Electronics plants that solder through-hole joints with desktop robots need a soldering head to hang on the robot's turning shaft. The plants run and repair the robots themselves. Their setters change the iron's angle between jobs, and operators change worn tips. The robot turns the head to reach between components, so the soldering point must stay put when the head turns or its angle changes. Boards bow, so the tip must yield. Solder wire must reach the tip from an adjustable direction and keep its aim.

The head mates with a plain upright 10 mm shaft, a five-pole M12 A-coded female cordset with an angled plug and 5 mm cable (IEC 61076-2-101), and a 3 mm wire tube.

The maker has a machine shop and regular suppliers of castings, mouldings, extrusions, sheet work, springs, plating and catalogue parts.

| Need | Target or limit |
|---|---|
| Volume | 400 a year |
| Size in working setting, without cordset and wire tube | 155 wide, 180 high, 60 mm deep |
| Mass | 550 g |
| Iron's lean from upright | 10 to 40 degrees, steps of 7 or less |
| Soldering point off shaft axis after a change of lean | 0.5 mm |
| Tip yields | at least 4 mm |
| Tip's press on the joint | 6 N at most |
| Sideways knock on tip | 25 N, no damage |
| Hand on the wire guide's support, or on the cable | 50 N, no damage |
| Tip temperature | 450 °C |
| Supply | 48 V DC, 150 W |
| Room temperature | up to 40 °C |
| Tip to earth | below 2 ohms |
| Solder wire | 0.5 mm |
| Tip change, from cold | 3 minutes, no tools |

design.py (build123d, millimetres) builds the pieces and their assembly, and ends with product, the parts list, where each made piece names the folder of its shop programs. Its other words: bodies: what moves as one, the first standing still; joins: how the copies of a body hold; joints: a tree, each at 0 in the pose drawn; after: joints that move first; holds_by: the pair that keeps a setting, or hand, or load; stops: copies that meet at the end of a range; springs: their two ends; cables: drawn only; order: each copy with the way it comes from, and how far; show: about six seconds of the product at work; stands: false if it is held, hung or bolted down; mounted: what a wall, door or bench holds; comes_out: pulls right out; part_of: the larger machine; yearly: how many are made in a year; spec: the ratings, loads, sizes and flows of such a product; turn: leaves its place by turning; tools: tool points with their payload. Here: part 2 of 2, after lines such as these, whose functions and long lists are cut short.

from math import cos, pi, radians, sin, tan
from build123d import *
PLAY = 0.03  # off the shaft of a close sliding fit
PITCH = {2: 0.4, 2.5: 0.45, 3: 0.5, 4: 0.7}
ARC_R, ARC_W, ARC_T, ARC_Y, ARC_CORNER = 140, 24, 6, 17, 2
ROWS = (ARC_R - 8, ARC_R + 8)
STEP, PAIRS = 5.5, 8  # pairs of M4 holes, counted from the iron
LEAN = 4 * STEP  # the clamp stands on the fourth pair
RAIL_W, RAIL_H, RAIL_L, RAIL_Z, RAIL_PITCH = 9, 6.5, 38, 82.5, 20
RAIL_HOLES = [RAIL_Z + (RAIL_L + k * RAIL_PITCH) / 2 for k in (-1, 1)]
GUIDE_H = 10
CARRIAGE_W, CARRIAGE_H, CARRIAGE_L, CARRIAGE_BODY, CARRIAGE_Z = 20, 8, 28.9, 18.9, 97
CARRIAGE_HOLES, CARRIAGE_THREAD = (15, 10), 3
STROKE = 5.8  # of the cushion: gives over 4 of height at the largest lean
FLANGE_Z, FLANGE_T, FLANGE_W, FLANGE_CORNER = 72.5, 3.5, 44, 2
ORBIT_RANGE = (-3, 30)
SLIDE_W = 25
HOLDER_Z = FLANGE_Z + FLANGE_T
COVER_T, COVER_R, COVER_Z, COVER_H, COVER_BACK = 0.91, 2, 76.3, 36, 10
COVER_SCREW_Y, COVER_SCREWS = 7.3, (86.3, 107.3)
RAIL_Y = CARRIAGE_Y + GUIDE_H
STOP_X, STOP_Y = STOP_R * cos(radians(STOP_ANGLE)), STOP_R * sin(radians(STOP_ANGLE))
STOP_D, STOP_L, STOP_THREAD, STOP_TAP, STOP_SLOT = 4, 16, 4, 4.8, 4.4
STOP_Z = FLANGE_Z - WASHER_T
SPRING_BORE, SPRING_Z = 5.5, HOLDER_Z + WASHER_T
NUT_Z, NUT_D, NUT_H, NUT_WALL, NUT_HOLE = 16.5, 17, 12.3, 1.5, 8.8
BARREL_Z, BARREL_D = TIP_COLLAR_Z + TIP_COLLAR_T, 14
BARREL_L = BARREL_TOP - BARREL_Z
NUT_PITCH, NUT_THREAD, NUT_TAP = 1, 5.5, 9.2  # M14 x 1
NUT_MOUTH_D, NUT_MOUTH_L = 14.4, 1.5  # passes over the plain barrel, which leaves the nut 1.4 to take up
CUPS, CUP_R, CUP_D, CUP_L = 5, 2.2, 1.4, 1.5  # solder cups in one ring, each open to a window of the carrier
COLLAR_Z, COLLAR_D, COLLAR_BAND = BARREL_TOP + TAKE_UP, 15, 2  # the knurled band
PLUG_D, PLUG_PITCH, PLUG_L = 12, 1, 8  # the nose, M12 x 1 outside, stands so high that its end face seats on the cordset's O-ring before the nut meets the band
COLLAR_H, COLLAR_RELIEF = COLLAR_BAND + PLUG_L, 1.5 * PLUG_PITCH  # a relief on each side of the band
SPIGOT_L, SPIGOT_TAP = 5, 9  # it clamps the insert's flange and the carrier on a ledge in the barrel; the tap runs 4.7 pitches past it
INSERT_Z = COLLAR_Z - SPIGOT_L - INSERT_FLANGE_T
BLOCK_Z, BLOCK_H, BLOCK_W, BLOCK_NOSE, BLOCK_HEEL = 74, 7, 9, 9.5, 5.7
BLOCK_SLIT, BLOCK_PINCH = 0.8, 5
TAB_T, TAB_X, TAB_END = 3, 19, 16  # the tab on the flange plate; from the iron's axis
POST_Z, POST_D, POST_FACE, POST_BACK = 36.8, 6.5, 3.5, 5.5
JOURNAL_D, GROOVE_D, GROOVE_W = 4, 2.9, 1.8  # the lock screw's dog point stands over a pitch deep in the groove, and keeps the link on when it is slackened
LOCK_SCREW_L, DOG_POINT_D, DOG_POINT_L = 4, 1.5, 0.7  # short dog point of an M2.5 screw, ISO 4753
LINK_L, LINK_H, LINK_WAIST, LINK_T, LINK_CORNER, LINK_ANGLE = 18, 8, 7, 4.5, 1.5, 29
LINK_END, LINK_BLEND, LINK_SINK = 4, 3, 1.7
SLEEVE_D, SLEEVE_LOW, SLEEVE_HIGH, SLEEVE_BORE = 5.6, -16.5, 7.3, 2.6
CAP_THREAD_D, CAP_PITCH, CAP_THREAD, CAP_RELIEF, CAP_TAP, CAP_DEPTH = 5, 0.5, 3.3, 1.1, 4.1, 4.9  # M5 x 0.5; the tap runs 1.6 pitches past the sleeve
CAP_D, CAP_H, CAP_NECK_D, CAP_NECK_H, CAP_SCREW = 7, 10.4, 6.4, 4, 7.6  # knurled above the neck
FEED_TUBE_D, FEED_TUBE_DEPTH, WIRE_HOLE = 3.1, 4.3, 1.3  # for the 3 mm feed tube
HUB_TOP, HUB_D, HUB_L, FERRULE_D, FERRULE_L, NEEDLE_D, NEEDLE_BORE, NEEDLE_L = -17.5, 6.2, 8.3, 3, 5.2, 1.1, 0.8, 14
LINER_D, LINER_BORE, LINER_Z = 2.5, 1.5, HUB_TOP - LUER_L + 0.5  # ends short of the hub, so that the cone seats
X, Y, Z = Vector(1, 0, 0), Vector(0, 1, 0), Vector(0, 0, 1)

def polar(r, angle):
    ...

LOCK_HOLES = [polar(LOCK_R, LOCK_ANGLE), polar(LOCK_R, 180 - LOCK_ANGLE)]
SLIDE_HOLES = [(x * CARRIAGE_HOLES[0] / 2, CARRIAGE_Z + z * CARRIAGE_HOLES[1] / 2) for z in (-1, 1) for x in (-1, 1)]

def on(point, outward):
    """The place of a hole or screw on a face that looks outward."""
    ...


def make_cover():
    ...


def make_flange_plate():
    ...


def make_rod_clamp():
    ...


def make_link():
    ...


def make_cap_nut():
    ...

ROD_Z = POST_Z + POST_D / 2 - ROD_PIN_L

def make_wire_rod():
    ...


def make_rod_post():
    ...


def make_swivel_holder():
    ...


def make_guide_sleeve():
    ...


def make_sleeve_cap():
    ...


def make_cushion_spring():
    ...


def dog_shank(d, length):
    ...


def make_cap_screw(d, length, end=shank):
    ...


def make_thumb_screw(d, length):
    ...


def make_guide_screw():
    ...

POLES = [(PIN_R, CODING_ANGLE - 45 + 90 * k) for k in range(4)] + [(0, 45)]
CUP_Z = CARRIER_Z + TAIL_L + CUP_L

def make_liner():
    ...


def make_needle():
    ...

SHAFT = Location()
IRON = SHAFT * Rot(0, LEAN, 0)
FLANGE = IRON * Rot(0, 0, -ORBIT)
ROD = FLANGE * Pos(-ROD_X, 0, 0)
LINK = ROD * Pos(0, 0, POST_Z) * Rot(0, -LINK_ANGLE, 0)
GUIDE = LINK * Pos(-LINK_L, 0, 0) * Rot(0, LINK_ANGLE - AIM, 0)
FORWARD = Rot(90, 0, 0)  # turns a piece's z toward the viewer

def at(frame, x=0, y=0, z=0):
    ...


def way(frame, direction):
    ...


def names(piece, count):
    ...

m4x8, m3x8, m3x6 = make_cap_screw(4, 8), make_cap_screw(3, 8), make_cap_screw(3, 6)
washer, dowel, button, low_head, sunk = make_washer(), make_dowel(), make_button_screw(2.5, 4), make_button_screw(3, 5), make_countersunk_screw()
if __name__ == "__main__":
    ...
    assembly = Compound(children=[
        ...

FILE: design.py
        IRON * Pos(0, 0, NUT_Z) * make_cap_nut(),  # Cap nut-1
        IRON * Pos(0, 0, COVER_Z) * make_cover(),  # Cover-1
        *[IRON * on((x * (SLIDE_W / 2 + COVER_T), COVER_SCREW_Y, z), x * X) * button for x in (-1, 1) for z in COVER_SCREWS],  # Cover screw
        FLANGE * Pos(0, 0, FLANGE_Z) * make_flange_plate(),  # Flange plate-1
        *[IRON * on((*p, FLANGE_Z), -Z) * m3x8 for p in LOCK_HOLES],  # Flange screw
        IRON * Pos(STOP_X, STOP_Y, SPRING_Z) * make_cushion_spring(),  # Cushion spring-1
        *[IRON * Pos(STOP_X, STOP_Y, z) * washer for z in (STOP_Z, HOLDER_Z)],  # Washer
        IRON * on((STOP_X, STOP_Y, STOP_Z), -Z) * make_guide_screw(),  # Guide screw-1
        ROD * Pos(0, 0, BLOCK_Z) * make_rod_clamp(),  # Rod clamp-1
        FLANGE * Pos(-TAB_X, 0, HOLDER_Z + TAB_T) * m3x6,  # Tab screw-1
        ROD * on((-BLOCK_PINCH, BLOCK_W / 2, BLOCK_Z + BLOCK_H / 2), Y) * m3x8,  # Rod pinch screw-1
        ROD * Pos(0, 0, ROD_Z) * make_wire_rod(),  # Wire rod-1
        ROD * Pos(0, 0, POST_Z) * FORWARD * make_rod_post(),  # Rod post-1
        LINK * Pos(0, -POST_FACE, 0) * FORWARD * make_link(),  # Link-1
        LINK * Pos(0, -POST_FACE - LINK_T / 2, GROOVE_D / 2 + LOCK_SCREW_L) * make_cap_screw(2.5, LOCK_SCREW_L, dog_shank),  # Link lock screw-1
        GUIDE * FORWARD * make_swivel_holder(),  # Swivel holder-1
        GUIDE * on((0, LINK_SINK - POST_FACE - LINK_T, 0), -Y) * make_cap_screw(2, 3),  # Swivel screw-1
        GUIDE * on((0, (SLEEVE_D - PLAY) / 2 + 4, 0), Y) * make_thumb_screw(2.5, 4),  # Sleeve lock screw-1
        GUIDE * make_guide_sleeve(),  # Guide sleeve-1
        GUIDE * Pos(0, 0, LINER_Z) * make_liner(),  # Wire liner-1
        GUIDE * Pos(0, 0, SLEEVE_HIGH) * make_sleeve_cap(),  # Sleeve cap-1
        GUIDE * on((-FEED_TUBE_D / 2 - 6, 0, SLEEVE_HIGH + CAP_SCREW), -X) * make_cap_screw(2, 6),  # Tube screw-1
        GUIDE * Pos(0, 0, HUB_TOP) * make_needle(),  # Needle-1
    ])

ALU, STEEL, STAINLESS, HARD_STAINLESS, BRASS = "aluminium 6061-T6", "free-cutting steel 11SMnPb30", "stainless steel 303", "stainless steel 420", "brass C360"


def made(folder, material, finish, **more):
    return {"folder": folder, "material": material, "finish": finish, **more}


def thread(male, d, pitch, start, end):
    """A thread between two points of its piece, or two heights on its axis."""
    start, end = [list(p) if isinstance(p, tuple) else [0, 0, p] for p in (start, end)]
    return {"male": male, "d": d, "pitch": pitch, "from": start, "to": end}


def screw(size, finish="stainless steel"):
    return {"bought": size, "finish": finish}


def put(copies, frame, direction, travel):
    return {"put": copies.split(", ") if isinstance(copies, str) else copies, "from": way(frame, direction), "travel": travel}


def lead(d, finish, pole, cup):
    """A lead from a pole of the M12 insert to a cup of the cartridge's socket; it winds a fifth of a turn or more on its way, and so lies slack."""
    def place(t):
        share = (1 - cos(pi * t)) / 2
        r, angle = (a + (b - a) * share for a, b in zip(pole, (CUP_R, cup * 360 / CUPS)))
        return Vector(*polar(r, angle), INSERT_Z + (CUP_Z - INSERT_Z) * t)

    return {"d": d, "finish": finish, "through": [["slide", at(IRON, *place(t)), way(IRON, (place(t + 0.01) - place(t - 0.01)).normalized())] for t in (k / 10 for k in range(11))]}


SCREWS_OUT = {"inner foot screw": -6480, "outer foot screw": -6480}
GUIDE_UNIT = "miniature ball rail guide MGN9C, stainless, rail 38 long tapped M4"
CARTRIDGE_UNIT = "plug-in soldering cartridge 48 V 150 W, 85 long, conical point R0.9 with 0.3 mm of iron plating, embedded heater and thermocouple"
CARTRIDGE = ["Soldering tip-1", "Heater-1", "Thermocouple-1", "Support tube-1"]

product = {
    "name": "Soldering robot head with arc tilt plate",
    "yearly": 400,
    "part_of": "desktop soldering robot",
    "pieces": {
        "Shaft clamp": made("shaft_clamp", ALU, "aluminium"),
        "Arc plate": made("arc_plate", ALU, "aluminium"),
        "Slide bracket": made("slide_bracket", STEEL, "nickel"),  # seats the rail and takes the stop's blows
        "Cable cleat": made("cable_cleat", STEEL, "nickel"),
        "Iron holder": made("iron_holder", STAINLESS, "stainless steel"),  # seats the barrel metal to metal, and conducts little of its heat to the ball guide
        "Cover": made("cover", "stainless steel 304", "stainless steel"),
        "Flange plate": made("flange_plate", ALU, "aluminium"),
        "Rod clamp": made("rod_clamp", ALU, "aluminium"),
        "Link": made("link", STEEL, "nickel"),  # its lock screw has only the eye's wall for a thread
        "Rear collar": made("rear_collar", BRASS, "brass", threads=[thread(True, PLUG_D, PLUG_PITCH, -SPIGOT_L, -COLLAR_RELIEF), thread(True, PLUG_D, PLUG_PITCH, COLLAR_H, COLLAR_BAND + COLLAR_RELIEF)]),
        "Barrel": made("barrel", STAINLESS, "stainless steel", threads=[thread(True, BARREL_D, NUT_PITCH, 0, NUT_THREAD), thread(False, PLUG_D, PLUG_PITCH, BARREL_L, BARREL_L - SPIGOT_TAP)]),
        "Socket carrier": made("socket_carrier", STAINLESS, "stainless steel"),
        "Nose sleeve": made("nose_sleeve", STAINLESS, "stainless steel"),
        "Cap nut": made("cap_nut", STAINLESS, "stainless steel", threads=[thread(False, BARREL_D, NUT_PITCH, NUT_H - NUT_MOUTH_L, NUT_H - NUT_TAP)]),
        "Cushion spring": made("cushion_spring", "stainless steel 304", "stainless steel"),
        "Wire rod": made("wire_rod", HARD_STAINLESS, "stainless steel"),  # hardened: a hand on the wire arm doesn't bend it
        "Rod post": made("rod_post", HARD_STAINLESS, "stainless steel"),  # tempered to yield at 600 MPa or more, but softer than the rod, whose knurl bites into it
        "Swivel holder": made("swivel_holder", STAINLESS, "stainless steel"),
        "Guide sleeve": made("guide_sleeve", STAINLESS, "stainless steel", threads=[thread(True, CAP_THREAD_D, CAP_PITCH, SLEEVE_HIGH + CAP_THREAD, SLEEVE_HIGH + CAP_RELIEF)]),
        "Sleeve cap": made("sleeve_cap", STAINLESS, "stainless steel", threads=[thread(False, CAP_THREAD_D, CAP_PITCH, 0, CAP_TAP)]),
        "Rail": {"bought": GUIDE_UNIT, "material": "stainless steel 420", "finish": "steel", "grams": 14,
                 "threads": [thread(False, 4, PITCH[4], (0, 0, z - RAIL_Z), (0, -RAIL_H, z - RAIL_Z)) for z in RAIL_HOLES]},
        "Carriage": {"bought": GUIDE_UNIT, "material": "stainless steel 420", "finish": "steel", "grams": 16,
                     "threads": [thread(False, 3, PITCH[3], (x, -GUIDE_H, z - CARRIAGE_Z), (x, CARRIAGE_THREAD - GUIDE_H, z - CARRIAGE_Z)) for x, z in SLIDE_HOLES]},
        "Soldering tip": {"bought": CARTRIDGE_UNIT, "material": "copper", "finish": "chrome", "grams": 8},
        "Heater": {"bought": CARTRIDGE_UNIT, "material": "ceramic", "finish": "white ceramic", "grams": 1.8},
        "Thermocouple": {"bought": CARTRIDGE_UNIT, "material": "stainless steel 304", "finish": "stainless steel", "grams": 0.1},
        "Support tube": {"bought": CARTRIDGE_UNIT, "material": "stainless steel 304", "finish": "stainless steel", "grams": 6},
        "Cartridge socket": {"bought": "socket for a 5.5 mm soldering cartridge, 3 sprung contacts 60 V 5 A, 10 k cold-junction thermistor, tail with 5 solder cups", "material": "PPS-GF40", "finish": "black plastic", "grams": 1.2},
        "Socket insert": {"bought": "M12 A-coded press-in male insert with flange and key, 5 gold-plated pins, 60 V 4 A, 125 C, crimp contacts", "material": "PPS-GF40", "finish": "black plastic", "grams": 1.5},
        "Wire liner": {"bought": "PTFE tube 2.5 x 1.5, one end flared", "material": "PTFE", "finish": "white plastic", "grams": 0.3},
        "Needle": {"bought": "all-metal Luer dispensing needle 19G thin-wall, for wire to 0.6", "material": "stainless steel 304", "finish": "chrome", "grams": 1.3},
        "Guide screw": {"bought": "socket shoulder screw 4 x 16, M3", "material": "alloy steel 42CrMo4", "finish": "blackened steel", "grams": 2.4,
                        "threads": [thread(True, 3, PITCH[3], -STOP_L, -STOP_L - STOP_THREAD)]},
        "Link lock screw": {"bought": "socket cap screw M2.5 x 4 with short dog point (ISO 4753)", "material": "stainless steel 304", "finish": "stainless steel", "grams": 0.4,
                            "threads": [thread(True, 2.5, PITCH[2.5], 0, DOG_POINT_L - LOCK_SCREW_L)]},
        "Shaft pinch screw": screw("ISO4762 M4x16"),
        "Foot screw": screw("ISO4762 M4x8"),
        "Dowel": screw("ISO2338 3x8"),
        "Bracket screw": screw("ISO4762 M3x6"),
        "Cleat screw": screw("ISO4762 M3x8"),
        "Rail screw": screw("ISO10642 M4x12"),
        "Carriage screw": screw("ISO7380 M3x5"),
        "Iron set screw": screw("ISO4026 M4x5"),
        "Socket set screw": screw("ISO4026 M2x2.5"),
        "Cover screw": screw("ISO7380 M2.5x4"),
        "Flange screw": screw("ISO4762 M3x8"),
        "Washer": {"bought": "shim washer, bore 4 D12, 8 outside, 0.8 thick", "material": "stainless steel 304", "finish": "stainless steel", "grams": 0.23},
        "Tab screw": screw("ISO4762 M3x6", "blackened steel"),
        "Rod pinch screw": screw("ISO4762 M3x8"),
        "Swivel screw": screw("ISO4762 M2x3"),
        "Sleeve lock screw": {"bought": "knurled thumb screw M2.5 x 4, head 9 x 3.5", "material": "stainless steel 304", "finish": "stainless steel", "grams": 1.8,
                              "threads": [thread(True, 2.5, PITCH[2.5], 0, -4)]},  # slackened by hand at each change of tip
        "Tube screw": screw("ISO4762 M2x6"),
    },
    "bodies": {
        "clamp": ["Shaft clamp-1", "Shaft pinch screw-1"],
        "inner screw": ["Foot screw-1"],
        "outer screw": ["Foot screw-2"],
        "arc": ["Arc plate-1", "Slide bracket-1", *names("Dowel", 2), *names("Bracket screw", 4), "Cable cleat-1", *names("Cleat screw", 2), "Rail-1", *names("Rail screw", 2),
                "Guide screw-1", "Washer-1"],
        "slide": ["Carriage-1", "Iron holder-1", *names("Carriage screw", 4), "Barrel-1", "Iron set screw-1", "Rear collar-1", "Socket carrier-1", "Socket insert-1", "Cartridge socket-1", "Socket set screw-1",
                  *CARTRIDGE, "Nose sleeve-1", "Cap nut-1", "Cover-1", *names("Cover screw", 4), *names("Flange screw", 2), "Washer-2", "Cushion spring-1"],
        "flange": ["Flange plate-1", "Rod clamp-1", "Tab screw-1", "Rod pinch screw-1"],
        "rod": ["Wire rod-1", "Rod post-1"],
        "link": ["Link-1", "Link lock screw-1"],
        "swivel": ["Swivel holder-1", "Swivel screw-1", "Sleeve lock screw-1"],
        "guide": ["Guide sleeve-1", "Wire liner-1", "Sleeve cap-1", "Tube screw-1", "Needle-1"],
    },
    # Screws that aren't settings, and the rear collar, go in with threadlocker; the cap nut's thread gets anti-seize
    "joins": [
        *[[d, "Slide bracket-1", "press"] for d in names("Dowel", 2)],
        ["Socket insert-1", "Socket carrier-1", "press"],  # holds it while the unit is handled; in the iron the collar clamps its flange
        ["Wire rod-1", "Rod post-1", "press"],  # on a knurl
        ["Needle-1", "Guide sleeve-1", "press"],  # a Luer taper, pushed on and twisted off by hand
    ],
    # The head has no motor: the robot carries it in X, Y and Z, and swivels it about its point by the shaft in the clamp's bore.
    # The cushion is sprung; every other axis is set by hand and locked by a screw.
    "joints": [
        *[{"name": f"{row} foot screw", "type": "screw", "on": "arc", "moves": f"{row} screw", "at": at(SHAFT, 0, ARC_Y, r), "axis": [0, 1, 0], "pitch": PITCH[4], "range": [-6480, 0], "comes_out": True}
          for row, r in zip(("inner", "outer"), ROWS)],
        # The plate slides about the point between the clamp's lips. It has no positions between its steps: the foot screws go into another pair of holes
        {"name": "tilt", "type": "hinge", "on": "clamp", "moves": "arc", "at": at(SHAFT, y=ARC_Y), "axis": [0, 1, 0], "range": [STEP - LEAN, PAIRS * STEP - LEAN], "after": SCREWS_OUT,
         "holds_by": ["Foot screw-1", "Arc plate-1"]},
        {"name": "cushion", "type": "slide", "on": "arc", "moves": "slide", "at": at(IRON, 0, RAIL_Y - RAIL_H, CARRIAGE_Z), "axis": way(IRON, Z), "range": [0, STROKE]},
        {"name": "orbit", "type": "hinge", "on": "slide", "moves": "flange", "at": at(IRON, z=FLANGE_Z + FLANGE_T / 2), "axis": way(IRON, Z), "range": list(ORBIT_RANGE),
         "holds_by": ["Flange screw-1", "Flange plate-1"]},
        {"name": "rod", "type": "turn-slide", "on": "flange", "moves": "rod", "at": at(ROD, z=BLOCK_Z + BLOCK_H / 2), "axis": way(IRON, Z), "range": {"slide": [-22, 29.4], "turn": [-130, 140]}, "comes_out": True, "after": {"needle": 13},
         "holds_by": ["Rod clamp-1", "Wire rod-1"]},
        {"name": "link", "type": "hinge", "on": "rod", "moves": "link", "at": at(LINK, y=-POST_FACE - LINK_T / 2), "axis": way(LINK, Y), "range": [-20, 60], "after": {"needle": 13}, "holds_by": ["Link lock screw-1", "Rod post-1"]},
        {"name": "aim", "type": "hinge", "on": "link", "moves": "swivel", "at": at(GUIDE, y=-POST_FACE), "axis": way(GUIDE, Y), "range": [-42, 76], "after": {"needle": 13}, "holds_by": ["Swivel screw-1", "Link-1"]},
        # The round sleeve can also be turned in its holder, which doesn't move the needle
        {"name": "needle", "type": "slide", "on": "swivel", "moves": "guide", "at": at(GUIDE), "axis": way(GUIDE, Z), "range": [-3.3, 13.5], "holds_by": ["Sleeve lock screw-1", "Guide sleeve-1"]},
    ],
    "stops": [
        {"joint": "cushion", "at": 0, "between": ["Flange plate-1", "Washer-1"]},
        {"joint": "cushion", "at": STROKE, "between": ["Washer-2", "Slide bracket-1"]},
    ],
    "springs": [{"copy": "Cushion spring-1", "from": ["slide", at(IRON, STOP_X, STOP_Y, SPRING_Z)], "to": ["arc", at(IRON, STOP_X, STOP_Y, STOP_Z + STOP_L)]}],
    # The controller stands beside the robot, and the head's wiring ends at the M12 inlet's pins (60 V, 4 A a pole). The keyed insert turns the cordset's angled female plug to the right;
    # its 5 mm cable loops down round that side, enters the cleat from below and rises along the bracket's flat back to the robot.
    # Heater rail: 48 V DC, 3.1 A, switched and fused at 4 A in the controller, on poles 1 and 3, by two PTFE-covered leads of 0.5 mm2 to the contacts of the cartridge's bands.
    # Sensor: the thermocouple lies in series with the heater inside the cartridge, and is read on the same poles between pulses. Its cold junction is at the bands,
    # where the socket's thermistor, on poles 2 and 4, measures it; so all leads are copper. An open sensor or the robot's stop button cuts the heater rail in the controller.
    # Earth: pole 5 to the socket's contact on the cartridge's tube, and so to tip, barrel and holder. The head has no motor, brake, encoder or board.
    # The leads are crimped to the insert's contacts. With insert and socket fixed in the carrier, each is trimmed at its cup and soldered through a window.
    # The unit goes into the barrel and comes out of it in one piece, so no lead or joint bears a load. Cups are counted round their ring from +x.
    "cables": [
        lead(1.2, "brown plastic", POLES[0], -1),
        lead(0.8, "white plastic", POLES[1], 0),
        lead(1.2, "blue plastic", POLES[2], 1),
        lead(0.8, "black plastic", POLES[3], 3),
        lead(1.2, "yellow plastic", POLES[4], 2),
    ],
    "order": [
        {"put": ["Slide bracket-1"]},
        put(names("Dowel", 2), IRON, -Y, 10),
        put("Rail-1, Carriage-1", IRON, -Y, 15),
        put(names("Rail screw", 2), IRON, Y, 12),
        put("Iron holder-1", IRON, -Y, 20),
        put(names("Carriage screw", 4), IRON, -Y, 25),
        {"group": "socket unit", "steps": [{"put": ["Socket carrier-1"]}, put("Socket insert-1", IRON, Z, 8), put("Cartridge socket-1", IRON, -Z, 12), put("Socket set screw-1", IRON, -X, 6)]},
        {"group": "iron", "steps": [{"put": ["Barrel-1"]}, put("@socket unit", IRON, Z, 45), put("Rear collar-1", IRON, Z, 16)]},
        put("@iron", IRON, Z, 140),
        put("Iron set screw-1", IRON, -X, 12),
        put("Cushion spring-1", IRON, -Z, 20),
        put("Washer-2", IRON, -Z, 10),
        put("Flange plate-1", IRON, -Z, 65),
        put(names("Flange screw", 2), IRON, -Z, 12),
        put("Washer-1", IRON, -Z, 10),
        put("Guide screw-1", IRON, -Z, 25),
        put(CARTRIDGE, IRON, -Z, 75),
        put("Nose sleeve-1", IRON, -Z, 22),
        put("Cap nut-1", IRON, -Z, 32),
        put("Cover-1", IRON, -Y, 25),
        put(names("Cover screw", 2), IRON, -X, 8),
        put("Cover screw-3, Cover screw-4", IRON, X, 8),
        put("Cable cleat-1", IRON, Y, 10),
        put(names("Cleat screw", 2), IRON, Y, 15),
        put("Arc plate-1", IRON, -Y, 15),
        put(names("Bracket screw", 4), IRON, -Y, 15),
        put("Shaft clamp-1", SHAFT, -Y, 15),
        put(names("Foot screw", 2), SHAFT, -Y, 35),
        put("Shaft pinch screw-1", SHAFT, -X, 25),
        put("Rod clamp-1", FLANGE, -X, 15),
        put("Tab screw-1", FLANGE, Z, 10),
        put("Rod pinch screw-1", FLANGE, Y, 12),
        {"group": "rod", "steps": [{"put": ["Rod post-1"]}, put("Wire rod-1", ROD, Z, 12)]},
        put("@rod", ROD, -Z, 35),
        put("Link-1", LINK, -Y, 10),
        put("Link lock screw-1", LINK, Z, 8),
        {"group": "guide", "steps": [{"put": ["Swivel holder-1"]}, put("Guide sleeve-1", GUIDE, -Z, 20), put("Sleeve lock screw-1", GUIDE, Y, 6), put("Needle-1", GUIDE, -Z, 10),
                                     put("Wire liner-1", GUIDE, Z, 40), put("Sleeve cap-1", GUIDE, Z, 8), put("Tube screw-1", GUIDE, -X, 8)]},
        put("@guide", GUIDE, Y, 12),
        put("Swivel screw-1", GUIDE, -Y, 8),
    ],
    "show": [
        {"move": {"needle": 13}, "seconds": 0.4},
        {"move": {"orbit": 25, "rod.turn": -40, "rod.slide": 15, "link": 30, "aim": -25}, "seconds": 0.8},
        {"move": {"orbit": 0, "rod.turn": 0, "rod.slide": 0, "link": 0, "aim": 0}, "seconds": 0.8},
        {"move": {"needle": 0}, "seconds": 0.4},
        {"move": SCREWS_OUT, "seconds": 0.4},
        {"move": {"tilt": PAIRS * STEP - LEAN}, "seconds": 0.7},
        {"move": {"tilt": 0}, "seconds": 0.7},
        {"move": dict.fromkeys(SCREWS_OUT, 0), "seconds": 0.4},
        *[{"move": {"cushion": z}, "seconds": 0.4} for z in (STROKE, 0, STROKE, 0)],
    ],
    "tools": [{"on": "Soldering tip-1", "at": at(IRON), "payload_kg": 0}],
    "spec": {
        "grams": 480,
        "volts": 48,
        "watts": 150,
        "hot": {"Heater-1": 520, "Soldering tip-1": 450},  # at the top setting
        "loads": [
            {"on": "Soldering tip-1", "newtons": 6, "way": [0, 0, 1], "at": at(IRON)},  # soldering
            {"on": "Soldering tip-1", "newtons": 25, "way": [0, 1, 0], "at": at(IRON)},  # a knock on the work
            {"on": "Rod post-1", "newtons": 50, "way": [0, 1, 0], "at": at(LINK)},  # a hand on the wire arm
        ],
        "mates": [["Rear collar-1", "M12x1"]],
    },
    "stands": False,
    "mounted": ["Shaft clamp-1"],
}
